Exhibition and training venues want a walking machine that visitors take for a person at first glance. It is a full-size electric humanoid robot in black, with a human face, a helmet that takes clip-on accessories, and two five-fingered hands. It walks up on a level indoor floor, turns to face someone, shakes hands, waves, and holds out light objects. It sees where it is going and shows text and video on a chest screen. The air is dry, 10 to 35 °C.

Between sessions it hangs switched off from the venue's gantry, which also follows it slack while it walks. One attendant stands behind it and must be able to stop all powered motion. Staff change its batteries while it hangs. It has to pass ordinary doors and go into a van with two people lifting.

| Target | Value |
|---|---|
| Volume | 50 a year |
| Standing height | 1.6 to 2.0 m |
| Width, arms hanging | at most 700 mm |
| Mass, ready to walk | at most 60 kg |
| Load in each hand | 2 kg, held at full stretch |
| Reach, shoulder to grip | at least 700 mm |
| Run time on one charge | 1 h of mixed walking and gestures |
| Battery voltage | 57.6 V nominal, to suit the venue's chargers |
| Screen, supplied type | 318 x 205 x 15 mm, 0.68 kg, VESA 75 |
| Hanging | two upright gantry chains, lifting points to DIN 580 |
| Stop control | on the back, 1.0 to 1.7 m above the floor |
| Build cost | at most €60,000 |

# The design

**What the legs have to hold**

I size the legs at the 60 kg limit. The hardest ordinary case is one leg bent 90° at the knee. With thigh and shin 400 mm each, the knee then stands 400 x sin 45° = 283 mm off the line of the weight: 60 x 9.81 x 0.283 = 167 N m. Doubled for a hard landing, that is 333 N m.

A 12.5 N m motor through 18:1 at 94% gives 211 N m, which is too little. Through 30:1 it gives 352 N m, so the knee gets that ratio. With both legs sharing, the crouch takes 83 N m a knee, against a lasting 4 x 30 x 0.94 = 113 N m.

The hips keep 18:1. Standing on one upright leg, the weight passes 115 mm beside the roll axis: 60 x 9.81 x 0.115 = 68 N m. That equals the lasting rating, so their heating at 35 °C is to be tested; the peak is three times as much.

The ankle is limited to 59 N m, so the load can sit 59 / (60 x 9.81) = 100 mm ahead of the ankle. The sole reaches 147 mm ahead, so the robot can't stand on the toes of one foot. A slow indoor walk has to do without. I also give the ankle only one axis. A second would put another drive low on the leg, but without it sideways balance comes from the hips and from where the next step lands. Whether it walks steadily so, on soles 43 mm wide, is to be tested; if not, they must widen.

**Nineteen axes from three drives**

One waist axis, five in each leg and four in each arm make 19. The neck and wrists are fixed, because the waist turns the face toward a visitor. Nineteen different drives would sink the cost aim, so I make three sizes: nine of 107 x 74 mm for waist, hips and knees, six of 84 x 54 mm for ankles and shoulders, and four of 58 x 48 mm for upper-arm rotation and elbows. That makes batches of 450, 300 and 200 a year.

Each has a frameless motor, a two-stage planetary set, a crossed-roller output bearing, two encoders and its own driver board. Strain-wave gears would have less play, but they cost more and are harder to drive backwards when a foot lands. The bearing takes the bending, and three pins take the torque straight from the planet carrier into the link. At the knee that is 352 / (3 x 0.024) = 4.9 kN on each 8 mm pin, or 97 MPa in shear.

The large gear set is the tightest piece. Four planets share the load on 12 mm faces of module 1. At the knee's peak a tooth takes 1.7 kN: 1,700 / (12 x 1 x 0.34) = about 415 MPa at the root. That calls for carburised, ground teeth, and I buy the set against a rating of 120 N m lasting and 360 N m peak. Uneven sharing and the planets' two-way bending come on top, so the maker must prove that rating.

**Keeping weight out of the swinging leg**

A large drive weighs about 2.0 kg. At the knee it would add 2.0 x 0.4² = 0.32 kg m² to each swinging leg. I put it on the hip pitch axis instead, bolted by its rear cover to the pitch drive's flange, and work the knee with a rod. Crank and lever are both 34 mm and the rod is as long as the thigh, so the linkage is a parallelogram and knee torque equals drive torque.

The price is rod force. The lever stands 39° forward of the shin's line, so full torque is available from 11° to 91° of bend at 352 / (0.034 x sin 50°) = 13.5 kN. Beyond that the driver holds the force there, which leaves 187 N m at either end of travel. The ankle drive sits 112 mm below the knee and works the heel through a second rod.

Both rods run inside the leg, away from fingers except at the knee and ankle gaps. Guarding those gaps is missed so far. Gaiters glued up from rubber sheet must close them; their cut, and how they fold as the joints bend, are to be worked out, and whether a finger can still be pushed in is to be tested. A one-piece tube would not let me lay them in, so thigh and shin are milled in halves, split in the leg's plane and joined by M4 screws.

The hip pitch turns through 325°, and the knee's supply has to cross it. The lead allows 360° of twist a metre each way. Fitted untwisted at mid-range, it needs 162 / 360 = 0.45 m. I give it about 0.9 m, with a loop down the thigh held in loose guides.

**The arm at full stretch**

From the shoulder roll axis to the grip is 140 + 218 + 290 + 36 + 110 = 794 mm. Two kilograms there make 15.6 N m. The arm itself, estimated at 2.9 kg centred 0.39 m out, adds 11 N m. The shoulder drive gives 70 N m at peak, but through 30:1 it would give only 0.9 x 30 x 0.94 = 25 N m lasting. Large drives would cure that, but four of them add about 4.6 kg and a good deal of bulk, so I keep the medium size and give its gear set 36:1, for 0.9 x 36 x 0.94 = 30 N m lasting. Shoulders and ankles turn a sixth slower for it. Whether its teeth fit round the drive's hollow centre is to be checked with the gear maker. The elbow needs about 12 of its 13.5 N m.

Each digit is one piece on a self-locking worm servo, so a closed hand holds without current. Ten servos starting together would draw 10 A from an 8 A supply, so the software has to stagger them.

**Torso, power and wiring**

The torso is a box of 8 mm milled plates between 3 mm laser-cut sheets, all 6061. Two 7.5 Ah packs slide out at opposite sides, once the arm there is swung out of the way, each held by a catch and one screw. They hold 57.6 x 15 = 864 Wh, so one hour allows a mean draw of 864 W, about 130 W of it for two computers.

One trunk for each limb runs from drive to drive. Leg trunks pass down through the waist. Arm cables hang outside in loops, which is simple to service but can snag. A guard against that is missed so far. Stretch sleeves of fine mesh, from the chest cover to below the elbow, must hold them close; how the sleeves fasten is to be worked out, and whether the loops still wind freely is to be tested. A stereo camera looks out level through the eyes, 1.62 m up; how near it sees the floor is to be tested. Air slots in the covers serve the fan, since the site is dry.

The screen bolts to the chest cover. The stop button sits on the back and opens the supply of drives and hands, while the computers run on. The body joints have no brakes, so a stopped robot goes limp, but its fingers stay locked, even round a visitor's hand. The slack gantry line is therefore part of using it safely. The drivers also short their motors as the supply opens, so that the legs fold slowly; how fast is to be tested. The robot can still topple, and only the line catches that, so the slack it may have is to be worked out. Each digit's servo has a slip clutch, set just above the grip that 2 kg takes, so that a held hand can pull free. Pressed against the palm at a friction of 0.4, that load asks 19.6 / (2 x 0.4 x 4) = 6.1 N of each finger, about 60 mm out, or 0.37 N m. The clutch slips at 0.5 N m, where 0.5 / 0.06 = 8 N lifts a finger; how easily a hand comes free is to be tested.

**Fifty a year**

The shells, hands, head and helmet come to 25 plastic shapes. Moulds at perhaps €10,000 each would put 250,000 / 50 = €5,000 on every robot in the first year, so I print them in nylon powder and paint them. The links are milled from 7075 for the same reason: a casting would need patterns, and still machining at every drive seat. Drive housings are turned, with their holes drilled afterwards.

Drives are built first, then the torso, which is hung up by its eyes. Pelvis, legs, shoulders, covers, arms and head follow. Each leg is closed on the bench and clamped into its hip saddle by four screws, so it also comes off whole.

**Verdicts**

- Volume: suited to 50 a year, with no moulds or dies for my own pieces.
- Height: met, 860 + 180 + 768 = 1,808 mm, within 1.6 to 2.0 m.
- Width: met, about 575 mm of 700 over the arms' cable loops.
- Mass: not shown. The budget is 48.1 kg; adding up the pieces gives nearer 55 kg of the 60, still without gaiters, sleeves and crossbar. The whole is to be weighed, and the links thinned if it is over.
- Hand load: to be tested. The shoulder needs about 27 N m of its 30 lasting, provided that the gear maker can fit 36:1; heating of shoulder and elbow is to be tested.
- Reach: met, 794 mm against 700.
- Run time: to be tested.
- Voltage: met, 57.6 V.
- Screen: met, on four VESA 75 pads.
- Hanging: missed for upright chains. The DIN 580 eyes stand 68 mm out and the helmet's rails almost 120 mm, so the chains have to spread by about 35° to pass the head. Each eye then takes 589 / (2 x cos 35°) = 360 N. That slanting pull on eyes and deck, and a caught fall, are to be tested. For upright chains the eyes must move out past the rails, onto a crossbar that is bolted to the deck and goes round the neck. Its strength and its clearance to the head, turning shoulders and raised arms are to be worked out.
- Stop control: met, 1.47 m up when standing straight, between 1.0 and 1.7 m.
- Cost: not costed; all pieces must be priced against €60,000 before release. Shared drives, printed covers and milled links serve it.
- Doors and van: its height and width suit ordinary doors. Two people would lift 55 / 2 = 27.5 kg each, over the usual 25 kg guide, and still 25 kg with the packs out. Handholds and a lighter lift, perhaps with a leg off, are to be worked out.

Weak spots I know of: the knee crank pin sits only 9 mm deep in its crank, so pressure at the hole's mouth is high at peak force: 13,500 / (15 x 9) x (1 + 6 x 11.5 / 9) = 867 MPa, near the steel's yield. The crank must be made thicker there, but it has only 1 mm free on either side, so room for that is to be worked out. The crank pins are pressed in with no room for an anvil behind, so a tool for that is to be worked out. The knee pin, the thigh dowel and the knee rod's lower pin are tight in both halves, so the outer halves have to be pressed on squarely. Some milled and printed edges run out thin and need dressing.

The model that follows has no gaiters, no arm sleeves, no crossbar for the eyes and no thicker knee crank yet. All of them must be in it before I release the robot.

design.py (build123d, millimetres) builds the pieces and their assembly, and ends with product, the parts list, where each made piece names the folder of its shop programs. Its other words: bodies: what moves as one, the first standing still; joins: how the copies of a body hold; joints: a tree, each at 0 in the pose drawn; loops: pins that close a linkage; couples: gears, screws, belts and cables; cables: drawn only; order: each copy with the way it comes from, and how far; show: about six seconds of the product at work; stands: false if it is held, hung or bolted down; mounted: what a wall, door or bench holds; yearly: how many are made in a year; spec: the ratings, loads, sizes and flows of such a product; drives: what moves each axis; tools: tool points with their payload; balances: it walks, flies, swims or balances. Part 1 of 5:

FILE: design.py
"""Full-size electric humanoid: 19 body axes on hollow planetary drives, and two five-fingered hands.

+x is the robot's left, -y is forward. Handed pieces are drawn for the left side and mirrored.
"""

import math
from bisect import bisect
from collections import defaultdict
from contextlib import contextmanager
from dataclasses import dataclass
from functools import cache
from itertools import accumulate

from build123d import *


# ---------------------------------------------------------------- skeleton
HIP_Z = 901  # hip axes above the floor, as the robot hangs
HIP_X, HIP_AHEAD, LEG_X = 87.5, 39, 115
THIGH, SHIN, SOLE_Z = 400, 400, -60
WAIST_Z = 180  # top of the pelvis above the hip axes
SHOULDER_X, SHOULDER_Z, SHOULDER_TILT = 164, 439, 25  # shoulder pitch flange, from the top of the pelvis
ROLL_OUT, ROLL_DOWN = 56.5, 16.5  # shoulder roll axis, along and across the pitch axis
ARM_YAW_DOWN, UPPER_ARM, ELBOW_AHEAD = 140, 218, 18
FOREARM, FOREARM_BACK, CUFF_LENGTH = 290, 16, 36

LEFT, RIGHT = 1, -1
SIDES = {LEFT: "left", RIGHT: "right"}
# It hangs as it is started: heels together, toes up. Angles from straight legs and hanging arms. Positive: toes out, limb outward, limb backward, knee bent, toes down.
POSE = {
    LEFT: {"hip yaw": 9, "hip roll": -12, "hip pitch": -3, "knee": 5, "ankle": -40,
           "shoulder pitch": -8, "shoulder roll": 0.5, "shoulder yaw": 0, "elbow": -8},
    RIGHT: {"hip yaw": 15, "hip roll": -12, "hip pitch": -6, "knee": 14, "ankle": -47,
            "shoulder pitch": -8, "shoulder roll": 0.5, "shoulder yaw": 0, "elbow": -8},
}
RANGES = {"waist": (-135, 135), "hip yaw": (-25, 25), "hip roll": (-25, 25), "hip pitch": (-180, 145), "knee": (-15, 117), "ankle": (-50, 30),
          "shoulder pitch": (-164, 164), "shoulder roll": (-19, 178), "shoulder yaw": (-74, 255), "elbow": (-162, 60)}

# ---------------------------------------------------------------- fits and fasteners
SLIP, PRESS, BOND, LEAD = 0.03, 0.04, 0.04, 0.5  # on the diameter; LEAD is the lead-in chamfer
BALL_PRESS, PIN_PRESS, BULKHEAD_PRESS = 0.01, 0.03, 0.09
COVER_PLAY, COUPLING_PLAY, SEAL_SQUEEZE = 0.15, 0.06, 0.25
PITCH = {2: 0.4, 2.5: 0.45, 3: 0.5, 4: 0.7, 5: 0.8, 6: 1, 8: 1.25}
CLEAR = {2: 2.4, 2.5: 2.9, 3: 3.4, 4: 4.5, 5: 5.5, 6: 6.6}
HEAD = {2: 3.8, 2.5: 4.5, 3: 5.5, 4: 7, 5: 8.5, 6: 10}
COUNTERBORE = {2.5: 5, 3: 6, 4: 7.5, 5: 9, 6: 10.5}
KEY = {2: 1.5, 2.5: 2, 3: 2.5, 4: 3, 5: 4, 6: 5}
BUTTON = {3: (5.7, 1.65), 4: (7.6, 2.2)}
TAPPING = {2.2: (4.2, 1.8, 1.7), 2.9: (5.5, 2.4, 2.3)}  # head, its height, pilot hole
SINK, SINK_BELOW = 2.24, 0.3  # countersunk head over its shank; how deep it lies in a round wall
WALL = 2  # printed covers


# ---------------------------------------------------------------- drives
@dataclass(frozen=True)
class Driver:
    """A driver board, with the parts that are sized by it."""
    name: str
    d: float
    bore: float
    screw: float
    screw_length: float
    screw_circle: float
    screw_angles: tuple
    ledge: float  # inner diameter of the ledge that it lies on
    socket_at: float
    socket: tuple  # across, along
    pins: tuple  # of the socket: pitch, hole
    pad_at: float
    pad: tuple
    tube: tuple  # centre tube: outside, bore
    ball: tuple  # rotor bearing: number, bore, outside, width
    rotor_magnet: tuple  # encoder ring: bore, outside
    output_magnet: float
    sun: tuple  # outside, bore, across the flats of its bore
    phases: tuple  # pads of the motor's leads: x, y of the middle one, pitch
    lead: float


@dataclass(frozen=True)
class Drive:
    """One size of joint module. Depths run back from the output flange's face, which is z = 0."""
    name: str
    d: float
    length: float
    nose: float  # depth of the spigot's tip
    face: float  # depth of the mounting face
    spigot: float
    pilot: float
    recess: float  # how deep the pilot enters a link
    boss: float  # a link's boss round the pilot
    seal: tuple  # outside, width
    wall: float  # depth of the output bearing
    cross: tuple  # crossed-roller bearing: bore, outside, width
    gear: tuple  # gear set: outside, ring bore, length
    first_stage: tuple  # its ring bore, and the length of its sun
    plate: tuple  # the output carrier's front plate, where it is let into the flange: diameter, depth
    stator: tuple  # outside, bore, stack, end turns
    yoke: float  # bore of the rotor's magnet yoke
    hub: float
    web: float
    floor: float
    rim: float  # bore of the cover's rim
    mount: tuple  # thread, circle
    link: tuple  # thread, circle, grip, screw length
    pin: tuple  # diameter, height above the flange
    ring_screws: tuple  # count, length
    carrier_screws: tuple  # thread, length, depth of the head's seat
    rim_screws: tuple  # thread, length, count
    driver: Driver
    torque: tuple  # motor: continuous, peak, N m

    gear_at = property(lambda d: d.wall + d.cross[2])
    bulkhead_at = property(lambda d: d.gear_at + d.gear[2])
    sun_at = property(lambda d: d.bulkhead_at - d.first_stage[1])
    stack_at = property(lambda d: d.bulkhead_at + d.web + 0.5 + d.stator[3])
    stack_end = property(lambda d: d.stack_at + d.stator[2])
    balls_end = property(lambda d: d.bulkhead_at + 2 * d.driver.ball[3])
    disc_at = property(lambda d: d.balls_end + HUB_LIP + 1)
    rim_at = property(lambda d: d.stack_end + d.stator[3] + 1)
    housing_end = property(lambda d: d.length - COVER_LIP)
    rim_screw_at = property(lambda d: min((d.rim_at + d.housing_end) / 2 - 0.3, d.housing_end - SINK * d.rim_screws[0] / 2 - 0.9))
    ledge_at = property(lambda d: d.length - d.floor - PAD)
    magnet_at = property(lambda d: d.ledge_at - BOARD - SENSOR_GAP - MAGNET)
    ring_holes = property(lambda d: bolt_circle(d.mount[1] + 1, spaced(d.ring_screws[0])))
    tube_end = property(lambda d: d.magnet_at + MAGNET)


BOARD, PAD, MAGNET, SENSOR_GAP, HUB_LIP, COVER_LIP, PLUG_HEIGHT = 1.6, 1, 2, 1.9, 1.5, 2, 8
PIN_ANGLES, CARRIER_ANGLES, BOLT_ANGLES = (0, 120, 240), (60, 180, 300), (30, 90, 150, 210, 270, 330)
LARGE_DRIVER = Driver("Large", d=84, bore=17, screw=3, screw_length=6, screw_circle=76, screw_angles=(60, 180, 300), ledge=71,
                      socket_at=29, socket=(9, 24), pins=(7.2, 2.7), pad_at=-22.5, pad=(16, 32), tube=(18, 16), ball=(6805, 25, 37, 7),
                      rotor_magnet=(30, 40), output_magnet=26, sun=(28, 22, 21), phases=(-24, 5.4, 13), lead=2.4)
SMALL_DRIVER = Driver("Small", d=44, bore=6, screw=2, screw_length=5, screw_circle=38, screw_angles=(90, 270), ledge=34,
                      socket_at=11, socket=(6, 14), pins=(5, 1.9), pad_at=-10.5, pad=(7, 19), tube=(8, 6), ball=(6801, 12, 21, 5),
                      rotor_magnet=(15, 21), output_magnet=12, sun=(14.5, 12, 11), phases=(-11.4, 3.7, 8.5), lead=1.2)
# The gear sets of waist, hips and knees have the same output stage; the knee's first stage has stepped planets.
OUTPUT_MODULE, OUTPUT_FACE, OUTPUT_PLANETS, OUTPUT_TEETH = 1, 12, 4, (26, 26, 78)  # sun, planet, ring
LARGE_GEAR_RATING = (120, 360)  # lasting, peak, N m
PLATE_PLAY, PLATE_GAP = 0.4, 0.2  # round and under the carrier's plate: its pins locate it, and it clamps the output bearing
PLANET_GAP, FIRST_CARRIER, FIRST_SUN = 1.5, 2.5, 7  # along the axis: from that bearing to the planets; behind them, the first stage's carrier and sun
LARGE = Drive("Large", d=107, length=74, nose=3, face=5, spigot=78, pilot=65, recess=2, boss=74, seal=(73, 4), wall=8, cross=(60, 76, 8),
              gear=(97, OUTPUT_MODULE * OUTPUT_TEETH[2], PLANET_GAP + OUTPUT_FACE + FIRST_CARRIER + FIRST_SUN), first_stage=(92, FIRST_SUN), plate=(57, 4),
              stator=(99, 71, 14, 3), yoke=60, hub=43, web=2.5, floor=5, rim=88, mount=(5, 89), link=(6, 48, 4, 14),
              pin=(8, 4), ring_screws=(6, 12), carrier_screws=(5, 10, 7), rim_screws=(4, 10, 6), driver=LARGE_DRIVER, torque=(4, 12.5))
MEDIUM = Drive("Medium", d=84, length=54, nose=2.5, face=4, spigot=61, pilot=54, recess=1.5, boss=59, seal=(58, 3), wall=6.5, cross=(50, 61, 5),
               gear=(76, 62, 15), first_stage=(62, 7.5), plate=(),
               stator=(78, 55, 9, 2.5), yoke=46, hub=26, web=2, floor=4, rim=69, mount=(4, 69), link=(4, 38, 4, 12),
               pin=(5, 3.5), ring_screws=(3, 8), carrier_screws=(4, 12, 4.5), rim_screws=(3, 8, 4), driver=SMALL_DRIVER, torque=(0.9, 2.5))
SMALL = Drive("Small", d=58, length=48, nose=2, face=3.5, spigot=41, pilot=34, recess=1.5, boss=39, seal=(38, 3), wall=5.5, cross=(30, 41, 5),
              gear=(52, 42, 11.5), first_stage=(42, 5.75), plate=(),
              stator=(53, 35, 9, 1.5), yoke=29, hub=25, web=2, floor=3.5, rim=46, mount=(3, 47), link=(3, 22, 3, 10),
              pin=(4, 3), ring_screws=(3, 8), carrier_screws=(2.5, 12, 3), rim_screws=(3, 6, 3), driver=SMALL_DRIVER, torque=(0.45, 1))
GEAR_EFFICIENCY = 0.94
# Axis: its drive, gear set, ratio, top speed in rad/s, and the torque in N m at which its driver limits the current.
# The knee gives its peak from 11 to 91 degrees; beyond, the driver holds the rod to 13.5 kN, which leaves 187 N m at either end.
HIP, SHOULDER, ARM = (LARGE, "Hip", 18, 23, 211), (MEDIUM, "Medium", 36, 7.5, 70), (SMALL, "Small", 32, 20, 18)
AXES = {"waist": HIP, "hip yaw": HIP, "hip roll": HIP, "hip pitch": HIP, "knee": (LARGE, "Knee", 30, 14, 352), "ankle": (MEDIUM, "Medium", 36, 7.5, 59),
        "shoulder pitch": SHOULDER, "shoulder roll": SHOULDER, "shoulder yaw": ARM, "elbow": ARM}

# ---------------------------------------------------------------- planes that rows are lofted along, and that outlines are drawn on
DOWN = Plane((0, 0, 0), x_dir=(0, 0, -1), z_dir=(1, 0, 0))  # rows: down, front to back, inner to outer
UPWARD = Plane((0, 0, 0), x_dir=(0, 0, 1), z_dir=(0, 1, 0))  # rows: up, right to left, front to back
BACKWARD = Plane((0, 0, 0), x_dir=(0, 1, 0), z_dir=(0, 0, 1))  # rows: back, across, bottom to top
FAR = 400  # a cut that goes right through

# ---------------------------------------------------------------- pelvis and hips; origin at the height of the hip axes
SEAT_PLATE = 8  # under a large drive
YAW_SEAT = Plane((0, 0, 92), x_dir=(-1, 0, 0), z_dir=(0, 0, -1))
YAW_FLANGE = Plane(YAW_SEAT.origin, x_dir=(0, 1, 0), z_dir=(0, 0, -1))
PELVIS_FLOOR = YAW_SEAT.origin.Z + LARGE.face
PELVIS_TOP, PELVIS_WALL_X, PELVIS_WALL_Y, PELVIS_WALL, PELVIS_HOLE = (WAIST_Z - 5, WAIST_Z + 3), 60, 58, 10, (62, 80)
PELVIS_WEB, PELVIS_RIB = 5, (76, 90, 4, 26)  # the walls between their bolts; their ribs beside the drives: end of the taper, end, thick, high
PELVIS_BOLTS = [(x, y * (PELVIS_WALL_Y - PELVIS_WALL / 2)) for x in (-50, 0, 50) for y in (-1, 1)]
TRUNK_GRIP, TRUNK_GRIP_SCREW, CABLE_CLAMP = (17, -33), (22, -46), (6, 10, 4)  # where a leg's trunk leaves the pelvis; the clamp's bore, outside, height
PELVIS_COVER_SCREWS = [(-30, 125), (30, 125)]
PELVIS_ROWS = [(89, -144, 144, -66, 66, 3.5), (100, -147, 147, -69, 69, 3.5), (116, -150, 150, -72, 72, 3.5), (138, -146, 146, -69, 69, 3.5),
               (160, -144, 144, -67, 67, 3.5), (WAIST_Z, -144, 144, -67, 67, 3.5)]
PELVIS_ENDS = dict(end=(16, "flat"))
WAIST_SEAT = Plane((0, 0, 7), x_dir=(0, 1, 0), z_dir=(0, 0, -1))  # from the top of the pelvis
ROLL_SEAT = Plane((0, 36, 0), x_dir=(0, 0, 1), z_dir=(0, -1, 0))  # from the yaw axis
BRACKET_Z, BRACKET_HALF, BRACKET_FILLET, BRACKET_PLATE = (76, 88), 40, 12, 12
SADDLE_SEAT = Plane((0, HIP_AHEAD, 0), x_dir=(0, 0, 1), z_dir=(0, -1, 0)).offset(-ROLL_SEAT.origin.Y)
PITCH_SEAT = Plane((24, 0, 0), x_dir=(0, 1, 0), z_dir=(1, 0, 0))  # from the roll axis
CLAMP_D, CLAMP_HALF, CLAMP_LIP, CLAMP_GAP = 119, 19, (98, 2.5), 0.5
CLAMP_EAR, CLAMP_EAR_DEEP, CLAMP_GRIP = 64, 18, 10
CLAMP_BOLTS = [(x, z) for x in (-9.5, 9.5) for z in (-58.5, 58.5)]
CLAMP_BANDS, SADDLE_BACK = (-7, 7), (60, 41)

# ---------------------------------------------------------------- thigh; origin on the hip pitch axis, in the leg's plane
KNEE_SEAT = Plane((PITCH_SEAT.origin.X + LARGE.length - LEG_X, 0, 0), x_dir=(0, 1, 0), z_dir=(1, 0, 0))
LEG_PLATE = 5  # under the knee and ankle drives
THIGH_ROWS = [(-60, -60, 60, -36, 20, 6, 0), (12, -60, 59, -36, 20, 6, 0), (62, -60, 40, -42, 19.5, 5, 0), (118, -59, 17, -43, 18.5, 5, 0),
              (165, -58, 10, -21, 18, 5, 0), (240, -57, 9, -18, 18, 5, 0), (290, -57, 12, -21, 19, 5, 0), (350, -56, 23, -30, 27, 4.5, 0),
              (395, -55, 27, -31, 30, 4.2, 0), (440, -50, 27, -30, 29, 4.2, 0)]
THIGH_ENDS = dict(start=(60, "z"), end=(34, "z"))
THIGH_POCKET = [(30, -51), (200, -50), (350, -48), (350, 13), (330, 11), (280, 5), (240, 3), (165, 4), (116, 10), (60, 34), (30, 38)]
THIGH_POCKET_DEEP, THIGH_HEAD_POCKET = (14.5, 16), 50.5  # shank, head
THIGH_BULGE_POCKETS = [([(57, -44), (140, -44), (140, -3), (116, 3), (57, 19)], 24), ([(57, -44), (120, -44), (120, 0), (57, 19)], 35)]
THIGH_CABLE_SLOT = [(294, -14), (334, -14), (334, -6), (294, -6)]
# The lead to the knee takes the twist of the hip pitch in a loop, which lies between the rod and the thigh's outer half.
LOOP_CABLE, LOOP_BEND, LOOP_LEGS, LOOP_TURN = 6, 21, (-7.5, -42), 312  # across, radius; back, of the leg that goes down and the one that comes up; down
LOOP_GUIDES, LOOP_GRIP = (175, 255), (60, 7)  # down, on both legs; down and back, where the loop ends
GUIDE_BORE, LOOP_CLIP = 6.5, (10, 0.7, 12, 1.5)  # the clips: long, wall, foot wide, foot thick
KNEE_GAP = [(338, -48), (410, -48), (410, -90), (480, -90), (480, 70), (346, 70), (346, 13), (338, 9)]
THIGH_SCREWS = [(62, -51.5), (130, -50.5), (200, -51.5), (270, -51.5), (318, -51), (72, 27), (150, 4), (230, 2.5), (318, 10.5)]
THIGH_DOWEL, DOWEL = (96, -52.5), (5, 16)
SCREW_BOSS, HALF_GRIP, HALF_THREAD = 5.5, 8, 11
KNEE_CRANK, KNEE_LEVER_ANGLE = 34, 39  # the lever stands this far forward of the shin's line
KNEE_PIN, KNEE_BUSH, KNEE_WASHER = (16, 55), (16, 18, 12), (16.2, 30, 1)
WASHER_ROOM = 1.1  # a thrust washer and its end play
ROD_PIN, ROD_BUSH, ROD_EYE, ROD_SHANK, ROD_BOW = (12, 32), (12, 14, 12), 13, 12, (5, 55)
KNEE_CRANK_X, CRANK_PIN_HEAD, KNEE_CRANK_STEP = (-16, -7), (20, 9), (-6.5, 12.5)  # the thigh keeps the pin's head in
PIN_STEP = 1  # a crank pin's pressed end is this much thinner, and stops on the step

# ---------------------------------------------------------------- shin; origin on the knee axis
SHIN_HALF, SHIN_HUB, LEVER_EYE, ROD_SLOT = 20, 19, 11, 7
ANKLE_DRIVE_AT = (112, 8)  # down, back
ANKLE_SEAT = Plane((-5, ANKLE_DRIVE_AT[1], -ANKLE_DRIVE_AT[0]), x_dir=(0, 0, -1), z_dir=(1, 0, 0))
SHIN_ROWS = [(-44, -42, 24, -23, 23, 6, 0), (0, -36, 26, -23, 23, 6, 0), (40, -28, 27, -22, 23, 5, 0), (78, -35, 46, -19, 24, 5, 0),
             (112, -39, 55, -17, 24, 5, 0), (152, -32, 50, -15, 22, 5, 0), (200, -20, 44, -12, 19, 5, 0), (280, -14, 41, -11, 18, 5, 0),
             (345, -15, 41, -15, 20, 5, 0), (385, -17, 41, -20, 22, 5, 0), (418, -17, 41, -20, 22, 5, 0)]
SHIN_ENDS = dict(end=(22, "z"), step=8)
SHIN_POCKET = [(135, -27), (200, -13), (280, -8), (364, -8), (364, 35), (280, 35), (200, 38), (135, 45)]
SHIN_INNER_POCKET = [(158, -23), (210, -12), (280, -8), (364, -8), (364, 35), (280, 35), (200, 38), (158, 42)]
SHIN_NECK_POCKET = [(28, 8), (46, -13), (68, -13), (68, 19), (28, 19)]
SHIN_POCKET_DEEP, SHIN_NECK_DEEP, CRANK_POCKET, PIN_HEAD_ROOM = (7.5, 14), (15, 18), 40, 15.5  # inner, outer
ANKLE_GAP = [(358, -9), (370, -9), (370, -50), (450, -50), (450, 80), (378, 80), (378, 36), (358, 36)]
ANKLE_PIN_POCKET = [(366, 12), (440, 12), (440, 34), (366, 34)]
SHIN_SCREWS = [(54, -22), (58, 27), (184, -16), (250, -8), (335, -8)]
ANKLE_CRANK, HEEL_LEVER_ANGLE = 26, 10
ANKLE_SLEEVE, ANKLE_NEEDLE, ANKLE_WASHER = (12, 5.5, 32), (12, 16, 10), (12.2, 22, 1)
ANKLE_ROD_X, ANKLE_ROD_EYE, ANKLE_ROD_SHANK, ANKLE_ROD_BUSH = (4, 12), 9, 8, (10, 12, 8)
ANKLE_CRANK_X, ANKLE_PIN_HEAD, ANKLE_BOLT_SEAT = (-3.5, 3.5), (13, 2.5), -19

# ---------------------------------------------------------------- foot; origin on the ankle axis
SOLE, RISER_HALF, LUG_HALF, SHIN_ROOM = 4, 11, 3.5, 36
FOOT_ROWS = [(-154, -19, 19, -62, -44, 3.5, -52), (-126, -23, 23, -62, -43, 3.5, -52), (-88, -24, 24, -62, -40, 3.5, -52), (-64, -15, 15, -64, -32, 3.5, -52),
             (-35, -14, 14, -72, -4, 4, -50), (0, -16, 16, -84, 30, 5, -48), (28, -17, 17, -84, 26, 5, -48), (56, -18, 18, -70, -24, 4, -50),
             (86, -18, 18, -62, -42, 3.5, -52)]
FOOT_ENDS = dict(start=(18, "z"), end=(16, "z"), step=5)
FOOT_OUTLINE = [(-180, -56), (95, -56), (95, -32), (50, -28), (35, -8), (35, 14), (-12, 16), (-28, -18), (-180, -18)]
LUG_RELIEF = [(13, -24), (70, -24), (70, 40), (-12, 40), (-12, 30), (13, 6)]
FOOT_WINDOWS = [[(-62, -48), (-12, -48), (-6, -18), (-20, -22)], [(0, -48), (48, -48), (36, -32), (4, -32)]]
SOLE_OUTLINE = [(-147, 13), (-126, 20), (-88, 21.5), (-62, 12.5), (-20, 13), (30, 15.5), (79, 15)]

# ---------------------------------------------------------------- torso; origin on the waist axis at the top of the pelvis
BASE_Z = WAIST_SEAT.origin.Z + LARGE.face
FRAME_X, FRAME_Y, FRAME_SHEET, FRAME_PLATE = 84, 84, 3, 8
SHELF_Z, PACK = 118, (182, 78, 120)  # top of the lower shelf; pack: long, wide, high
ROOF_Z = SHELF_Z + PACK[2] + 0.5 + FRAME_PLATE
PACK_Y, PACK_FACE, PACK_CATCH = 44, 104, (43.2, 20, 0.7)
PACK_SOCKET, PACK_SOCKET_SCREWS = (10, 44, 30), (-16, 16)
SHELF_WINDOWS, SHELF_SLOT, BASE_WINDOW = (((56, 56), (33, PACK_Y)),), (48, 10), (22, 110, 66)
EDGE_SCREWS = (-70, 0, 70)
ROOF_WINDOWS = (((66, 34), (38, 30)), ((54, 15), (35, 69)))  # size, place
# The side plates brace the frame fore and aft, and leave each pack its way out. In y and z
FLANK_OUTLINE = [(-80, 3), (80, 3), (80, 14), (-2, SHELF_Z), (-2, ROOF_Z + 1), (-80, ROOF_Z + 1)]
FLANK_WINDOWS = [[(-66, 17), (58, 17), (-9, 104), (-66, 104)], [(-68, 124), (-20, 124), (-68, 222)], [(-12, 232), (-58, 232), (-12, 136)]]
FLANK_BASE_SCREWS, FLANK_SHELF_SCREWS, FLANK_THREAD = (-72, 72), (-72, -10), 8
PACK_TAB = (16, 9, 3)  # wide, deep, thick
CHEST_Y, DECK_Z, DECK_X, EYE_X = 57, 468, 82, 68
SHOULDER_SEAT = Plane((SHOULDER_X, 0, SHOULDER_Z), x_dir=(math.sin(math.radians(SHOULDER_TILT)), 0, -math.cos(math.radians(SHOULDER_TILT))),
                      z_dir=(math.cos(math.radians(SHOULDER_TILT)), 0, math.sin(math.radians(SHOULDER_TILT))))
ARM_PLATE = 7  # under a shoulder drive
BARREL_D, BARREL_BORE, BARREL_BACK, BARREL_FLANGE, BARREL_CIRCLE = 90, 85, -50, (110, 4), 100
BARREL_ANGLES, SHOULDER_PLATE_HALF, SHOULDER_PLATE_SCREWS = (45, 135, 225, 315), 55, (-44, 44)
CHEST_OUTLINE = [(FRAME_X - 4, ROOF_Z), (FRAME_X - 4, 300), (141, 362), (92, DECK_Z + 2)]
CHEST_FOOT_SCREWS, DECK_SCREWS = (-60, 60), (-50, 50)
COMPUTER, COMPUTER_Z, COMPUTER_HOLES = (117, 38, 112), 352, 95
POWER_BOARD, POWER_Z, POWER_HOLES, STANDOFF = (130, 90), 335, (122, 82), 6
POWER_SOCKETS = {"left pack": (65, 311), "right pack": (-65, 311), "bus": (65, 332), "converter": (-65, 332), "left arm": (65, 353), "right arm": (-65, 353),
                 "right leg": (-20, 290), "left leg": (0, 290), "waist": (20, 290), "stop": (24, 380), "fan": (44, 380)}  # on its edges, in x and z
BUS_PEGS = (5.14, 10.7, 3)  # of the bus socket: from the edge, apart, diameter
ARM_CABLE_HOLE, ARM_CABLE_SLOT, DISPLAY_CABLE_HOLE, DISPLAY_BUSH = (104, 398), (11, 19), (-64, -36), 16  # the plugs pass them
CONVERTER = (110, 22, 62)
HUB, HUB_Z, HUB_HOLES = (84, 24, 40), 436, 74  # network switch
IMU, IMU_AT, IMU_HOLES = (36, 22, 12), (0, -68), 28
FAN, FAN_Z, FAN_HOLES = (60, 10), 350, 50
STOP_AT, STOP_HOLE = (0, 428), 22
BELLY_TOP = 244
BELLY_ROWS = [(3, -104, 104, -96, 96, 7), (60, -105, 105, -97, 97, 8), (160, -106, 106, -98, 98, 8), (BELLY_TOP - 0.5, -106, 106, -98, 98, 8)]
BELLY_SCREWS = [(x, z) for x in (-72, 72) for z in (40, 215)]
CHEST_ROWS = [(BELLY_TOP, -106, 106, -98, 98, 8, 0), (300, -122, 122, -98, 98, 6, 0), (352, -152, 152, -97, 97, 4.5, 0), (402, -164, 164, -94, 94, 4, 0),
              (446, -158, 158, -87, 87, 4, 0), (476, -152, 152, -84, 84, 4, 0)]
CHEST_ENDS, CHEST_SEAM = dict(end=(20, "flat"), step=6), 0.4
CHEST_POSTS, CHEST_TABS = [(-72, 456), (72, 456)], [(-40, 234), (40, 234)]  # the screws lie above and below the display
CHEST_WINDOW = (72, 138, 333)  # wide, high, height of its middle
DISPLAY, DISPLAY_Y, DISPLAY_Z, DISPLAY_BEZEL, VESA = (318, 15, 205), -102, 347, 9, 75
DISPLAY_PLUGS, SIDE_PLUG_Z = (268, 286), 126
COVER_GRIP = 3

# ---------------------------------------------------------------- head; same origin as the torso
NECK_FLANGE, NECK_CIRCLE, NECK_TUBE, NECK_TOP = (68, 5), 56, (40, 32), 600
NECK_SCREWS_Z = (530, 584)
HEAD_ROWS = [(477, -47, 47, -52, 47, 2.2, 0), (490, -48, 48, -66, 47, 2.2, 0), (505, -53, 53, -92, 48, 2.2, 0), (532, -63, 63, -102, 54, 2.3, 0),
             (572, -72, 72, -103, 68, 2.5, 0), (612, -76, 76, -106, 80, 2.5, 0), (655, -77, 77, -104, 84, 2.4, 0), (742, -77, 77, -104, 84, 2.3, 0)]
HEAD_ENDS = dict(end=(78, "dome"))
NOSE_ROWS = [(542, -11, 11, -110, -90, 2.2, -98), (552, -17, 17, -121, -88, 2, -98), (570, -11, 11, -114, -90, 2, -98), (598, -7, 7, -104, -92, 2, -98)]
LIPS, LIP_SIZE = ((525, -96), (516, -93)), (24, 8, 4.5)
EYE_X_FACE, EYE_Z, EYE_SOCKET, LENS = 33, 582, (20, 9, 11), 16
CAMERA, CAMERA_Y = (90, 22, 24), -62
HELMET_ROWS = [(574, -101, 101, -122, 108, 2.2, -8), (612, -105, 105, -128, 112, 2.2, -8), (645, -105, 105, -127, 112, 2.2, -8), (766, -104, 104, -126, 111, 2.1, -8)]
HELMET_CROWN, HELMET_WALL = 112, 2.4
FITTING_BOSS = (8, 14)  # inside the helmet: across, deep under the screw's head
HELMET_OPENING = [(-160, 560), (-22, 560), (-42, 596), (-62, 612), (-160, 612)]
BRIM_Z, BRIM_OUT = (612, 622), 8
CROWN_PAD, CROWN_SCREWS = (44, 90, 768), (-32, 14)
RAIL_OUT, RAIL_OUTLINE = 15, [(-72, 628), (-72, 656), (8, 664), (62, 626), (66, 582), (-8, 582), (-22, 622)]
RAIL_SLOT, RAIL_SCREWS = [(-60, 638), (-60, 647), (4, 653), (4, 644)], [(-34, 632), (30, 604)]
SHROUD_OUT, SHROUD_OUTLINE = 9, [(-40, 630), (40, 630), (36, 676), (14, 712), (-14, 712), (-36, 676)]
SHROUD_POCKET, SHROUD_SCREWS = [(-17, 642), (17, 642), (17, 684), (-17, 684)], [(-30, 641), (30, 641), (0, 700)]

# ---------------------------------------------------------------- arms
ROLL_CENTRE = SHOULDER_SEAT.from_local_coords((ROLL_DOWN, 0, ROLL_OUT))
YOKE_SEAT = Plane(SHOULDER_SEAT.origin - ROLL_CENTRE, SHOULDER_SEAT.x_dir, SHOULDER_SEAT.z_dir)  # from the roll axis
ARM_ROLL_SEAT = Plane((0, -28, 0), x_dir=(1, 0, 0), z_dir=(0, -1, 0))
ARM_ROLL_FLANGE = Plane(ARM_ROLL_SEAT.origin, x_dir=(0, 0, 1), z_dir=(0, -1, 0))
YOKE_R, YOKE_PAD = 42.5, 12
CAP_AXIS = Plane((0, 0, 0), x_dir=-YOKE_SEAT.origin.normalized(), z_dir=(0, 1, 0))
CAP_ROWS = [(-76, -37, 37, -46, 40, 4.5, 0), (-52, -38, 38, -46, 40, 4.5, 0), (-26, -45, 45, -46, 40, 5, 0), (-6, -48, 48, -46, 40, 5, 0), (48, -48, 48, -46, 40, 5, 0)]
CAP_ENDS, CAP_WALL = dict(end=(48, "z")), 2
ARM_YAW_SEAT = Plane((0, 0, 0), x_dir=(0, 1, 0), z_dir=(0, 0, -1))
STRAP_Y, STRAP_FOOT = -32, 6
STRAP_ROWS = [(-33, -42, 34, -33, 33, 5), (8, -42, 34, -33, 33, 5), (55, -41, 34, -30, 30, 5), (100, -40, 34, -31, 31, 4.5), (150, -39, 34, -32, 32, 4.5)]
STRAP_ENDS = dict(start=(33, "y"), step=5)
ELBOW_SEAT = Plane((21.5, 0, 0), x_dir=(0, 0, -1), z_dir=(1, 0, 0))
ELBOW_PLATE, ELBOW_ROOM, ARM_SPLIT, ARM_TOP = 4, 30.5, 0, 9
UPPER_ARM_ROWS = [(-4, -31, 29, -29, 29, 2.5, 0), (25, -31, 29, -29, 29, 2.6, 0), (90, -27, 27, -27, 27, 3, 0), (150, -24, 25, -26, 26, 3.5, 0),
                  (185, -36, 24, -27, 28, 5, 0), (215, -56, 24, -27, 30, 6, 0), (252, -56, 24, -27, 30, 6, 0)]
UPPER_ARM_ENDS = dict(step=6)
UPPER_ARM_POCKET = [(ARM_TOP, -21), (90, -20), (150, -17), (200, -17), (200, 19), (150, 19), (90, 20), (ARM_TOP, 20)]
UPPER_ARM_SCREWS = [(45, -23), (45, 22), (135, -19.5), (135, 20.5)]
FOREARM_ROWS = [(-27, -27, 27, -24, 31, 4.5, 8), (5, -26, 30, -24, 31, 4.5, 8), (36, -12, 40, -25, 30, 4, 6), (85, -8, 41, -25, 26, 3.2, 0),
                (190, -7, 39, -23, 23, 2.8, 0), (255, -8, 40, -24, 24, 2.4, 0), (FOREARM, -10, 42, -26, 26, 2.1, 0)]
FOREARM_ENDS = dict(start=(27, "z"), step=7)
FOREARM_RELIEF = [(-40, -60), (62, -60), (62, -12), (32, 5), (35, 24), (35, 60), (-40, 60)]
FOREARM_POCKETS = [([(48, 4), (66, 0), (190, -1), (266, 0), (266, 32), (190, 33), (48, 35)], 16), ([(48, 8), (140, 8), (140, 26), (48, 28)], 20.5)]
FOREARM_COVER, FOREARM_ENTRY, FOREARM_SCREWS = (44, 272), 70, [(100, -1), (100, 34), (230, -1), (230, 33)]
CUFF_D, CUFF_BORE, CUFF_FLOOR, WRIST_CIRCLE, WRIST_HOLE, CUFF_SCREW_Z = 56, 48, 6, 32, 12, 27
WRIST_ANGLES = (45, 135, 225, 315)

# ---------------------------------------------------------------- hand; origin on the wrist's face, the palm toward -x
PALM_ROWS = [(0, -28, 28, -28, 28, 2.1, 0), (30, -34, 32, -29, 26, 2.6, 0), (62, -42, 41, -24, 24, 3.5, 2), (95, -44, 44, -14, 22, 5, 4), (116, -44, 44, -11, 20, 6, 4)]
PALM_SPIGOT, PALM_SPLIT = 18, (48, 14.5)
KNUCKLE, FINGER_PITCH, FINGER_WIDTH = (6, 128), 19.5, 16
# A digit moves as one piece, its middle joint only a crease
FINGER_ROWS = [(-9, -8, 8, -8, 8, 3), (14, -8, 8, -8, 8, 3), (40, -8, 8, -8, 7, 3), (52, -8, 8, -10, 7, 3), (70, -7.5, 7.5, -18, -2, 2.6), (90, -7, 7, -27, -13, 2.4)]
THUMB_ROWS = [(-9, -9, 9, -8, 8, 3), (14, -9, 9, -8, 8, 3), (45, -10, 10, -9, 9, 3), (66, -9, 9, -8, 9, 3), (84, -8, 8, -4, 11, 2.6), (104, -7.5, 7.5, 8, 22, 2.4)]
DIGIT_ENDS, FINGER_JOINT, THUMB_JOINT = dict(start=(9, "y"), end=(8, "dome")), 48, 68
THUMB_AT = (-16, -14, 58)
FINGER_RANGE, THUMB_RANGE = (0, 80), (0, 50)
SERVO, SERVO_LUG, SERVO_SHAFT, SERVO_HORN = (16, 10.5, 42), (8, 2), 4, (4.5, 12, 2.5)
HORN_GRIP, HORN_THREAD, HORN_PLAY = 2, 5, 0.3
PALM_SCREWS = [(56, -26), (56, 26)]


# ================================================================ sculpted bodies
SPANS = 20


def section(x, y0, y1, z0, z1, n, mid, side):
    """The outline across X at x: y0 to y1 wide at height mid, z0 to z1 high. n: 2 an ellipse, 3 full, 6 nearly square."""
    y, half, edges = (y0 + y1) / 2, (y1 - y0) / 2, []
    for high in (z1 - mid, z0 - mid):
        turns = [k * math.pi / 400 for k in range(401)]
        rise = [abs(math.sin(t)) ** (2 / n) if 0 < k < 400 else 0 for k, t in enumerate(turns)]
        fine = [Vector(x, y + half * math.copysign(abs(math.cos(t)) ** (2 / n), math.cos(t)), mid + high * r) for t, r in zip(turns, rise)]
        run = [0, *accumulate((b - a).length for a, b in zip(fine, fine[1:]))]
        spots = [(bisect(run, s := run[-1] * k / SPANS) - 1, s) for k in range(1, SPANS)]
        points = [fine[0], *(fine[i] + (fine[i + 1] - fine[i]) * ((s - run[i]) / (run[i + 1] - run[i])) for i, s in spots), fine[-1]]
        ways = [Vector(0, 0, math.copysign(run[-1] / SPANS, way * high)) for way in (1, -1)]
        edges.append(Edge.make_spline(points, ways, parameters=list(range(SPANS + 1)), scale=False))
    return Wire([edges[side < 0], Edge.make_line((x, y0, mid), (x, y1, mid))] if side else edges)


def rounded(row, depth, how):
    """Rows that close an end over depth: a "dome", a barrel about "y" or "z", or "flat" with an edge of that radius."""
    x, y0, y1, z0, z1, n, mid = row
    y, out = (y0 + y1) / 2, []
    for f in (0.12, 0.2, 0.3, 0.4, 0.5, 0.6, 0.7, 0.8, 0.87, 0.93, 0.97, 0.99, 1):
        fy, fz = {"dome": (f, f), "y": (1, f), "z": (f, 1 - (1 - f) ** 4 * 0.8), "flat": (1, 1)}[how]
        edge = abs(depth) * (1 - f) * (how == "flat")
        out.append((x + depth * (1 - math.sqrt(1 - f * f)), y + (y0 - y) * fy + edge, y + (y1 - y) * fy - edge,
                    mid + (z0 - mid) * fz + edge, mid + (z1 - mid) * fz - edge, n, mid))
    return out


def even(rows, step):
    """Rows at even steps, on curves that pass through the given ones and never overshoot them."""
    steps = [math.hypot(b[0] - a[0], max(abs(v - u) for u, v in zip(a[1:5], b[1:5]))) for a, b in zip(rows, rows[1:])]
    rates = [[(v - u) / h for u, v in zip(a, b)] for a, b, h in zip(rows, rows[1:], steps)]
    slopes = [rates[0], *([2 * p * q / (p + q) if p * q > 0 else 0 for p, q in zip(a, b)] for a, b in zip(rates, rates[1:])), rates[-1]]
    out, count = [], max(round(sum(steps) / step), 20)
    for i in range(count):
        s, k = i * sum(steps) / (count - 1), 0
        while k < len(steps) - 1 and s > steps[k]:
            s, k = s - steps[k], k + 1
        t, h = s / steps[k], steps[k]
        out.append([(1 + 2 * t) * (1 - t) ** 2 * a + t * (1 - t) ** 2 * h * p + t * t * (3 - 2 * t) * b + t * t * (t - 1) * h * q
                    for a, b, p, q in zip(rows[k], rows[k + 1], slopes[k], slopes[k + 1])])
    return out


def body(rows, at, wall=0.0, start=None, end=None, side=0, step=13):
    """A smooth solid along the X of plane at, through rows (x, y0, y1, z0, z1, n, mid). With wall: the room inside it, which runs
    past an open end; a negative wall grows it. side: 1 or -1 gives only what lies above or below mid."""
    rows = [(*r[:6], r[6] if len(r) > 6 else (r[3] + r[4]) / 2) for r in rows]
    if wall:
        near = [(rows[max(k - 1, 0)], rows[min(k + 1, len(rows) - 1)]) for k in range(len(rows))]
        rows = [(r[0], *(r[i] + wall * math.hypot(1, (b[i] - a[i]) / (b[0] - a[0])) * (1 if i % 2 else -1) for i in range(1, 5)), *r[5:])
                for r, (a, b) in zip(rows, near)]
    for way, how in ((1, start), (-1, end)):
        first, *rest = rows[::way]
        first = (first[0] + way * (wall if how else -bool(wall)), *first[1:])
        rows = ((rounded(first, way * max(how[0] - wall, 1), how[1]) if how else [first]) + rest)[::way]
    return Solid.make_loft([at * section(*r[:6], r[6] - side * bool(wall), side) for r in even(rows, step)])


# ================================================================ features, for use inside BuildPart
CUT, KEEP = Mode.SUBTRACT, Mode.INTERSECT
STANDING = (Align.CENTER, Align.CENTER, Align.MIN)


def polar(r, angle, centre=(0, 0)):
    return centre[0] + r * math.cos(math.radians(angle)), centre[1] + r * math.sin(math.radians(angle))


def bolt_circle(d, angles):
    return [polar(d / 2, a) for a in angles]


def spaced(count, first=0):
    return [first + 360 * k / count for k in range(count)]


def corners(x, y, centre=(0, 0)):
    return [(centre[0] + i * x / 2, centre[1] + j * y / 2) for i, j in ((-1, -1), (1, -1), (1, 1), (-1, 1))]


def radial(angle, r, z):
    """A plane on a round wall, its normal outward."""
    return Plane((*polar(r, angle), z), x_dir=(0, 0, 1), z_dir=(*polar(1, angle), 0))


def facing(y, way):
    """A plane across y that is drawn on in x and z; its normal points forward (-1) or back (1, where x is mirrored)."""
    return Plane((0, y, 0), x_dir=(-way, 0, 0), z_dir=(0, way, 0))


def chamfered(points):
    """A profile of (r, z) or (r, z, chamfer), with its corners cut."""
    out = []
    for before, point, after in zip(points[-1:] + points, points, points[1:] + points[:1]):
        if len(point) == 2:
            out.append(point)
            continue
        for other in (before, after):
            share = point[2] / math.dist(point[:2], other[:2])
            out.append((point[0] + (other[0] - point[0]) * share, point[1] + (other[1] - point[1]) * share))
    return out


def drawn(points, radius=0, bosses=(), discs=()):
    """A sketch: a polygon with discs (centre, r) added and bosses (centre, r) taken out, its corners rounded."""
    area = sum(a[0] * b[1] - a[1] * b[0] for a, b in zip(points, points[1:] + points[:1]))
    with BuildSketch() as sketch:
        Polygon(*(points if area > 0 else points[::-1]), align=None)
        for circles, mode in ((discs, Mode.ADD), (bosses, CUT)):
            for centre, r in circles:
                with Locations(centre):
                    Circle(r, mode=mode)
        if radius:
            edges = sketch.edges()
            ways = lambda v: [e.tangent_at(t) for e in edges for t in (0, 1) if (e.position_at(t) - Vector(v)).length < 1e-4]
            fillet([v for v in sketch.vertices() if ways(v)[0].cross(ways(v)[1]).length > 0.01], radius)
    return sketch.sketch


def ease(sketch, near, radius):
    """Rounds the corners of a sketch that lie nearest to those places, as an end mill leaves them."""
    for place in near:
        fillet(sketch.vertices().sort_by_distance((*place, 0))[0], radius)


def tangents(a, ra, b, rb):
    """The four points where the outer tangents touch two circles."""
    heading = math.degrees(math.atan2(b[1] - a[1], b[0] - a[0]))
    spread = math.degrees(math.acos((ra - rb) / math.dist(a, b)))
    return [polar(ra, heading - spread, a), polar(rb, heading - spread, b), polar(rb, heading + spread, b), polar(ra, heading + spread, a)]


def hull(a, ra, b, rb):
    """A sketch: two circles and what lies between their tangents."""
    p = tangents(a, ra, b, rb)
    heading = math.degrees(math.atan2(b[1] - a[1], b[0] - a[0]))
    return Face(Wire([Edge.make_line(p[0], p[1]), Edge.make_three_point_arc(p[1], polar(rb, heading, b), p[2]),
                      Edge.make_line(p[2], p[3]), Edge.make_three_point_arc(p[3], polar(-ra, heading, a), p[0])]))


def prism(sketch, plane, z0, z1, mode=Mode.ADD):
    return extrude(plane.offset(z0) * sketch, amount=abs(z1 - z0), dir=plane.z_dir * math.copysign(1, z1 - z0), mode=mode)


def rounds(plane, points, d, z0, z1, mode=CUT):
    """Holes, or with Mode.ADD bosses, from z0 to z1 over the plane."""
    with Locations(*[plane.location * Pos(x, y, min(z0, z1)) for x, y in points]):
        return Cylinder(d / 2, abs(z1 - z0), align=STANDING, mode=mode)


def spun(profile, plane=Plane.XY, mode=Mode.ADD):
    """A profile of (r, z) revolved about the plane's normal."""
    upright = Plane(plane.origin, x_dir=plane.x_dir, z_dir=-plane.y_dir)
    return revolve(upright * drawn(chamfered(profile)), Axis(plane.origin, plane.z_dir), mode=mode)


def bore(plane, d, depth, at=(0, 0), lead=LEAD):
    """A seat that goes down from the plane, with its lead-in."""
    spun([(0, 0), (d / 2 + lead, 0), *[(d / 2, -lead)] * bool(lead), (d / 2, -depth), (0, -depth)], plane.shift_origin(plane.from_local_coords(at)), CUT)


def countersinks(plane, points, m, depth, above=0):
    """Countersunk clearance holes whose screw heads lie in the plane."""
    r, top = CLEAR[m] / 2, SINK * m / 2
    for point in points:
        spun([(0, above), (top + above, above), (r, r - top), (r, -depth), (0, -depth)], plane.shift_origin(plane.from_local_coords(point)), CUT)


def turned_over(plane):
    return Plane(plane.origin, plane.x_dir, -plane.z_dir)


def drive_seat(d, seat, thick, lead=LEAD):
    """Bore and screw holes of a plate that carries a drive by its mounting face."""
    bore(turned_over(seat.offset(-d.face)), d.spigot, thick, lead=lead)
    countersinks(seat.offset(thick - d.face), bolt_circle(d.mount[1], BOLT_ANGLES), d.mount[0], thick)


def flange_seat(d, seat, deep, pins=None, counterbored=True, hole=None):
    """Pilot recess, screw holes, pin holes and cable hole of a link that a drive's flange carries."""
    m, circle, grip, _ = d.link
    bore(turned_over(seat.offset(-d.recess)), d.pilot, d.recess)
    rounds(seat, bolt_circle(circle, BOLT_ANGLES), CLEAR[m], 0, deep)
    if counterbored:
        rounds(seat, bolt_circle(circle, BOLT_ANGLES), COUNTERBORE[m], grip, deep)
    rounds(seat, bolt_circle(circle, PIN_ANGLES), d.pin[0], 0, pins or deep)
    if hole:
        rounds(seat, [(0, 0)], hole, 0, deep)


def ring_profile(bore_d, d, z0, z1):
    return [(bore_d / 2, z0), (d / 2, z0), (d / 2, z1), (bore_d / 2, z1)]


def revolved(profile):
    with BuildPart() as piece:
        spun(profile)
    return piece.part


def mirrored(left):
    with BuildPart() as right:
        add(mirror(left, Plane.YZ, mode=Mode.PRIVATE))
    return right.part


def skin_at(shape, plane, point):
    """How far over the plane a shape's outermost surface lies at that point."""
    hits = shape.find_intersection_points(Axis(plane.from_local_coords(point), plane.z_dir))
    return max(plane.to_local_coords(hit).Z for hit, _ in hits)


# ================================================================ standard parts
def key_socket(top, size, depth):
    with BuildSketch() as hexagon:
        RegularPolygon(size / 2, 6, major_radius=False)
    prism(hexagon.sketch, Plane.XY, top, top - depth, CUT)


def make_cap_screw(m, length):
    with BuildPart() as screw:
        spun([(0, -length), (m / 2, -length), (m / 2, 0), (HEAD[m] / 2, 0), (HEAD[m] / 2, m), (0, m)])
        key_socket(m, KEY[m], 0.55 * m)
    return screw.part


def make_countersunk_screw(m, length):
    with BuildPart() as screw:
        spun([(0, -length), (m / 2, -length), (m / 2, (1 - SINK) * m / 2), (SINK * m / 2, 0), (0, 0)])
        key_socket(0, 0.65 * m, 0.44 * m)
    return screw.part


def make_button_screw(m, length):
    head, high = BUTTON[m]
    with BuildPart() as screw:
        spun([(0, -length), (m / 2, -length), (m / 2, 0), (head / 2, 0), (0.45 * head, 0.4 * high), (0.22 * head, high), (0, high)])
        key_socket(high, 0.62 * m, 0.6 * high)
    return screw.part


def make_tapping_screw(d, length):
    head, high, _ = TAPPING[d]
    with BuildPart() as screw:
        spun([(0, -length), (0.1 * d, -length), (d / 2, 0.8 * d - length), (d / 2, 0), (head / 2, 0), (head / 2, high, 0.4 * high), (0, high)])
        for size in ((0.5 * head, 0.12 * head), (0.12 * head, 0.5 * head)):
            prism(drawn(corners(*size)), Plane.XY, high, high / 2, CUT)
    return screw.part


def make_dowel(d, length):
    r = (d + 0.01) / 2  # m6
    return revolved([(0, 0), (r, 0, 0.1 * d), (r, length, 0.1 * d), (0, length)])


def make_washer(bore_d, d, thick):
    return revolved(ring_profile(bore_d, d, 0, thick))


def make_bush(shaft, d, width):
    """A wrapped bush or a drawn needle cup; both are over size until they are pressed in."""
    return revolved(ring_profile(shaft + SLIP, d + PRESS, 0, width))


def make_cable_bush(hole, length):
    """Lines a hole that cables pass; its collar lies on z = 0."""
    inside, outside = hole / 2 - 1, hole / 2 + 0.05
    return revolved([(inside, 1, 0.4), (outside + 1.5, 1), (outside + 1.5, 0), (outside, 0), (outside, -length, 0.3), (inside, -length, 0.3)])


def make_ball_bearing_ring(driver, outer):
    _, bore_d, d, width = driver.ball
    race = bore_d + 0.32 * (d - bore_d)
    return revolved(ring_profile(race + 0.4, d, 0, width) if outer else ring_profile(bore_d, race, 0, width))


# ================================================================ drive modules; output face at z = 0, body toward -z
def housing_profile(d):
    seat = (d.cross[1] - BALL_PRESS) / 2
    return [(d.seal[0] / 2, -d.nose, 0.3), ((d.spigot - SLIP) / 2, -d.nose, 0.3), ((d.spigot - SLIP) / 2, -d.face), (d.d / 2, -d.face, LEAD),
            (d.d / 2, -d.housing_end, LEAD), (d.stator[0] / 2, -d.housing_end, LEAD), (d.stator[0] / 2, -d.stack_at), (d.gear[0] / 2, -d.stack_at, 0.3),
            (d.gear[0] / 2, -d.gear_at), (seat, -d.gear_at, 0.3), (seat, -d.wall), (d.seal[0] / 2, -d.wall)]


def rim_angles(d):
    return spaced(d.rim_screws[2], 180 / d.rim_screws[2])


def ring_screw_seat(d):
    return d.face + d.mount[0] + 0.3


def make_housing(d):
    m, circle = d.mount
    with BuildPart() as housing:
        spun(housing_profile(d))
        rounds(Plane.XY, bolt_circle(circle, BOLT_ANGLES), m, -d.face, -d.gear_at)
        rounds(Plane.XY, d.ring_holes, CLEAR[m], -d.face, -d.gear_at)
        rounds(Plane.XY, d.ring_holes, COUNTERBORE[m], -d.face, -ring_screw_seat(d))
        for angle in rim_angles(d):
            countersinks(radial(angle, d.d / 2 - SINK_BELOW, -d.rim_screw_at), [(0, 0)], d.rim_screws[0], 6, above=SINK_BELOW + 0.1)
    return housing.part

def flange_profile(d):
    tube, seat = d.driver.tube[0] / 2, (d.cross[0] + BALL_PRESS) / 2
    back = d.gear_at - d.plate[1] if d.plate else d.gear_at
    recess = [(d.plate[0] / 2, -d.gear_at, 0.3), (d.plate[0] / 2, -back)] if d.plate else []
    return [(tube, 0, LEAD), ((d.pilot - SLIP) / 2, 0, LEAD), ((d.pilot - SLIP) / 2, -d.wall), (seat, -d.wall),
            (seat, -d.gear_at, LEAD), *recess, (tube, -back, LEAD)]


def make_flange(d):
    circle, (m, _, head_seat) = d.link[1], d.carrier_screws
    with BuildPart() as flange:
        spun(flange_profile(d))
        rounds(Plane.XY, bolt_circle(circle, BOLT_ANGLES), d.link[0], 0, -d.gear_at)
        rounds(Plane.XY, bolt_circle(circle, PIN_ANGLES), d.pin[0], 0, -d.gear_at)
        rounds(Plane.XY, bolt_circle(circle, CARRIER_ANGLES), CLEAR[m], 0, -d.gear_at)
        rounds(Plane.XY, bolt_circle(circle, CARRIER_ANGLES), COUNTERBORE[m], 0, -head_seat)
    return flange.part


def tube_profile(d):
    """Pressed into the flange; it turns with the output, carries the output encoder's ring and keeps the cables off the rotor."""
    outside, inside = (d.driver.tube[0] + PRESS) / 2, d.driver.tube[1] / 2
    return [(inside, 0, 0.3), (outside, 0, 0.3), (outside, -d.tube_end, 0.3), (inside, -d.tube_end, 0.3)]


def make_centre_tube(d):
    return revolved(tube_profile(d))


def bulkhead_profile(d):
    """Carries both rotor bearings and keeps the grease from the motor."""
    seat, lip, rim, end = (d.driver.ball[2] - BALL_PRESS) / 2, d.driver.ball[2] / 2 - 1.5, (d.gear[0] + BULKHEAD_PRESS) / 2, d.balls_end + HUB_LIP
    return [(seat, -d.bulkhead_at, LEAD), (rim, -d.bulkhead_at, LEAD), (rim, -d.bulkhead_at - d.web), (d.hub / 2, -d.bulkhead_at - d.web),
            (d.hub / 2, -end, LEAD), (lip, -end), (lip, -d.balls_end), (seat, -d.balls_end)]


def make_bulkhead(d):
    return revolved(bulkhead_profile(d))


def rotor_shaft_profile(d):
    b = d.driver
    inside, shaft, shoulder, yoke = (b.tube[0] + 1) / 2, (b.ball[1] + BALL_PRESS) / 2, b.sun[0] / 2, (d.yoke - BOND) / 2
    nose, spigot, room = (b.sun[1] + BALL_PRESS) / 2, (b.rotor_magnet[0] - BOND) / 2, (b.output_magnet + 1) / 2
    lip_end = min(d.stack_end + 1, d.magnet_at)
    boss = [(b.rotor_magnet[0] / 2 + 1.5, -lip_end), (b.rotor_magnet[0] / 2 + 1.5, -d.magnet_at)] if d.magnet_at > lip_end else []
    step = [(nose, -d.bulkhead_at - 0.5), (shaft, -d.bulkhead_at - 0.5, LEAD)] if nose < shaft else []
    return [(inside, -d.sun_at), (nose, -d.sun_at, LEAD), *step, (shaft, -d.balls_end), (shoulder, -d.balls_end), (shoulder, -d.disc_at), (yoke, -d.disc_at, 0.3),
            (yoke, -d.stack_end), (yoke + 1, -d.stack_end), (yoke + 1, -lip_end), *boss, (spigot, -d.magnet_at), (spigot, -d.tube_end, 0.3),
            (room, -d.tube_end), (room, -d.disc_at - 3), (inside, -d.disc_at - 3)]


def make_rotor_shaft(d):
    """Two flats drive the sun gear, which is bonded on against the bearings."""
    with BuildPart() as shaft:
        spun(rotor_shaft_profile(d))
        for way in (-1, 1):
            prism(drawn(corners(4, d.yoke, (way * (d.driver.sun[2] / 2 + 2), 0))), Plane.XY, 0, -d.bulkhead_at, CUT)
    return shaft.part


def cover_profile(d, coupling=False):
    b, rim, floor = d.driver, (d.stator[0] - (COUPLING_PLAY if coupling else COVER_PLAY)) / 2, d.length - d.floor
    back = [(d.boss / 2, -d.length), (d.boss / 2, -d.length - d.recess, LEAD), (d.pilot / 2, -d.length - d.recess, LEAD), (d.pilot / 2, -d.length)]
    return [(d.rim / 2, -d.rim_at), (rim, -d.rim_at, LEAD), (rim, -d.housing_end), (d.d / 2, -d.housing_end, LEAD), (d.d / 2, -d.length, 1),
            *(back if coupling else []), (b.bore / 2, -d.length, 1), (b.bore / 2, -floor, LEAD), (b.ledge / 2, -floor), (b.ledge / 2, -d.ledge_at),
            (d.rim / 2, -d.ledge_at)]


def make_drive_cover(d, coupling=False):
    """The rear cover, which carries the driver. The knee's is a coupling, bolted to the hip pitch flange."""
    b = d.driver
    with BuildPart() as cover:
        spun(cover_profile(d, coupling))
        rounds(Plane.XY, bolt_circle(b.screw_circle, b.screw_angles), b.screw, -d.ledge_at, -d.length - d.recess)
        for angle in rim_angles(d):
            rounds(radial(angle, 0, -d.rim_screw_at), [(0, 0)], d.rim_screws[0], d.rim / 2 - 0.5, d.stator[0] / 2)
        if coupling:
            floor = Plane.XY.offset(d.floor - d.length)
            countersinks(floor, bolt_circle(d.link[1], BOLT_ANGLES), d.link[0], d.floor)
            rounds(floor, bolt_circle(d.link[1], PIN_ANGLES), d.pin[0], 0, -d.floor)
        else:
            prism(drawn(corners(b.socket[0] + 1, b.socket[1] + 1, (b.socket_at, 0)), 2), Plane.XY, -d.ledge_at, -d.length, CUT)
    return cover.part


def power_pins(b):
    return [(b.socket_at, share * b.pins[0]) for share in (-0.85, 0.15)]


def phase_pads(b):
    x, y, pitch = b.phases
    return [(x, y + k * pitch) for k in (-1, 0, 1)]


def make_driver_board(b):
    with BuildPart() as board:
        spun(ring_profile(b.bore, b.d, 0, BOARD))
        rounds(Plane.XY, bolt_circle(b.screw_circle, b.screw_angles), b.screw + 0.2, 0, BOARD)
        rounds(Plane.XY, power_pins(b), b.pins[1], 0, BOARD)
    return board.part


def make_thermal_pad(b):
    with BuildPart() as pad:
        prism(drawn(corners(*b.pad, (b.pad_at, 0))), Plane.XY, 0, -PAD)
    return pad.part


SOCKET_HEIGHT = {"Large": 6.5, "Small": 5.5}


def make_drive_socket(b):
    """Two power pins and a CAN pair, keyed; it stands on the back of the board."""
    with BuildPart() as socket:
        prism(drawn(corners(*b.socket, (b.socket_at, 0)), 1.5), Plane.XY, 0, -SOCKET_HEIGHT[b.name])
        prism(plug_tongue(b), Plane.XY, -1.5, -SOCKET_HEIGHT[b.name], CUT)
    return socket.part


def plug_tongue(b):
    a, *others = corners(b.socket[0] - 2, b.socket[1] - 2, (b.socket_at, 0))
    return drawn([(a[0], a[1] + 1.5), (a[0] + 1.5, a[1]), *others])


def make_drive_plug(b):
    top = SOCKET_HEIGHT[b.name]
    with BuildPart() as plug:
        prism(drawn(corners(b.socket[0] + 2, b.socket[1], (b.socket_at, 0)), 2), Plane.XY, -top, -top - PLUG_HEIGHT)
        prism(plug_tongue(b), Plane.XY, -1.5, -top)
    return plug.part


def make_output_bearing_ring(d, outer):
    inside, outside, width = d.cross
    middle = (inside + outside) / 2
    return revolved(ring_profile(middle + 0.2, outside, -d.wall, -d.gear_at) if outer else ring_profile(inside, middle - 0.2, -d.wall, -d.gear_at))


def make_output_seal(d):
    front, lip, outside = d.seal[1] - d.wall, d.pilot / 2 - SEAL_SQUEEZE, d.seal[0] / 2 + SEAL_SQUEEZE / 2
    return revolved([(lip, front), (outside, front), (outside, -d.wall), (outside - 0.8, -d.wall), (outside - 0.8, front - 1), (lip, front - 1.5)])


def make_ring_gear(d):
    """The fixed part of the planetary set, screwed and bonded in. Its lip clamps the output bearing's outer ring."""
    outside, inside, lip = (d.gear[0] - BOND) / 2, d.gear[1] / 2, d.cross[1] / 2 - 1.5
    with BuildPart() as ring:
        spun([(lip, -d.gear_at), (outside, -d.gear_at), (outside, -d.bulkhead_at), (inside, -d.bulkhead_at), (inside, -d.gear_at - 1), (lip, -d.gear_at - 1)])
        if d.first_stage[0] > d.gear[1]:
            rounds(Plane.XY, [(0, 0)], d.first_stage[0], 0.5 - d.sun_at, -d.bulkhead_at)
        rounds(Plane.XY, d.ring_holes, d.mount[0], -d.gear_at, -d.gear_at - 2.2 * d.mount[0])
    return ring.part


def carrier_thread_span(d):
    """From and to, in z: through the front plate, or into the posts between the planets."""
    if d.plate:
        return d.plate[1] - PLATE_GAP - d.gear_at, -d.gear_at - PLANET_GAP
    return -d.gear_at, -d.gear_at - 2.2 * d.carrier_screws[0] - 1


def make_planet_carrier(d):
    """Both stages' planets in their carrier. The output carrier's three drive pins pass through the flange into the link."""
    clamp, outside, tube, sun = d.cross[0] / 2 + 2, d.gear[1] / 2 - 0.5, d.driver.tube[0] / 2 + 0.5, d.driver.sun[0] / 2 + 0.3
    planets, back, step = d.gear_at + PLANET_GAP, d.bulkhead_at - 0.5, d.sun_at - 0.5
    with BuildPart() as carrier:
        spun([(tube, -d.gear_at), (clamp, -d.gear_at), (clamp, -planets), (outside, -planets), (outside, -back), (sun, -back),
              (sun, -step), (tube, -step)])
        if d.first_stage[0] > d.gear[1]:
            spun(ring_profile(2 * sun, d.first_stage[0] - 1, -d.sun_at, -back))
        if d.plate:
            spun(ring_profile(2 * tube, d.plate[0] - PLATE_PLAY, d.plate[1] - PLATE_GAP - d.gear_at, -d.gear_at))
        rounds(Plane.XY, bolt_circle(d.link[1], PIN_ANGLES), d.pin[0] - SLIP, d.pin[1], -d.gear_at, Mode.ADD)
        rounds(Plane.XY, bolt_circle(d.link[1], CARRIER_ANGLES), d.carrier_screws[0], *carrier_thread_span(d))
    return carrier.part


def make_sun_gear(d):
    (outside, inside, flats), ends = d.driver.sun, (-d.sun_at, -d.bulkhead_at)
    with BuildPart() as sun:
        rounds(Plane.XY, [(0, 0)], outside, *ends, Mode.ADD)
        with BuildSketch() as hole:
            Circle((inside + BALL_PRESS + BOND) / 2)
            Rectangle(flats + SLIP, outside, mode=KEEP)
        prism(hole.sketch, Plane.XY, *ends, CUT)
    return sun.part


def make_stator(d):
    outside, inside, _, turns = d.stator
    with BuildPart() as stator:
        spun(ring_profile(inside, outside - BOND, -d.stack_at, -d.stack_end))
        spun([(inside / 2 + 1.5, turns - d.stack_at, 1), (outside / 2 - 3, turns - d.stack_at, 1),
              (outside / 2 - 3, -d.stack_end - turns, 1), (inside / 2 + 1.5, -d.stack_end - turns, 1)])
    return stator.part


def make_rotor(d):
    return revolved(ring_profile(d.yoke, d.stator[1] - 1, -d.stack_at, -d.stack_end))


def make_rotor_encoder_ring(b):
    return revolved(ring_profile(*b.rotor_magnet, 0, -MAGNET))
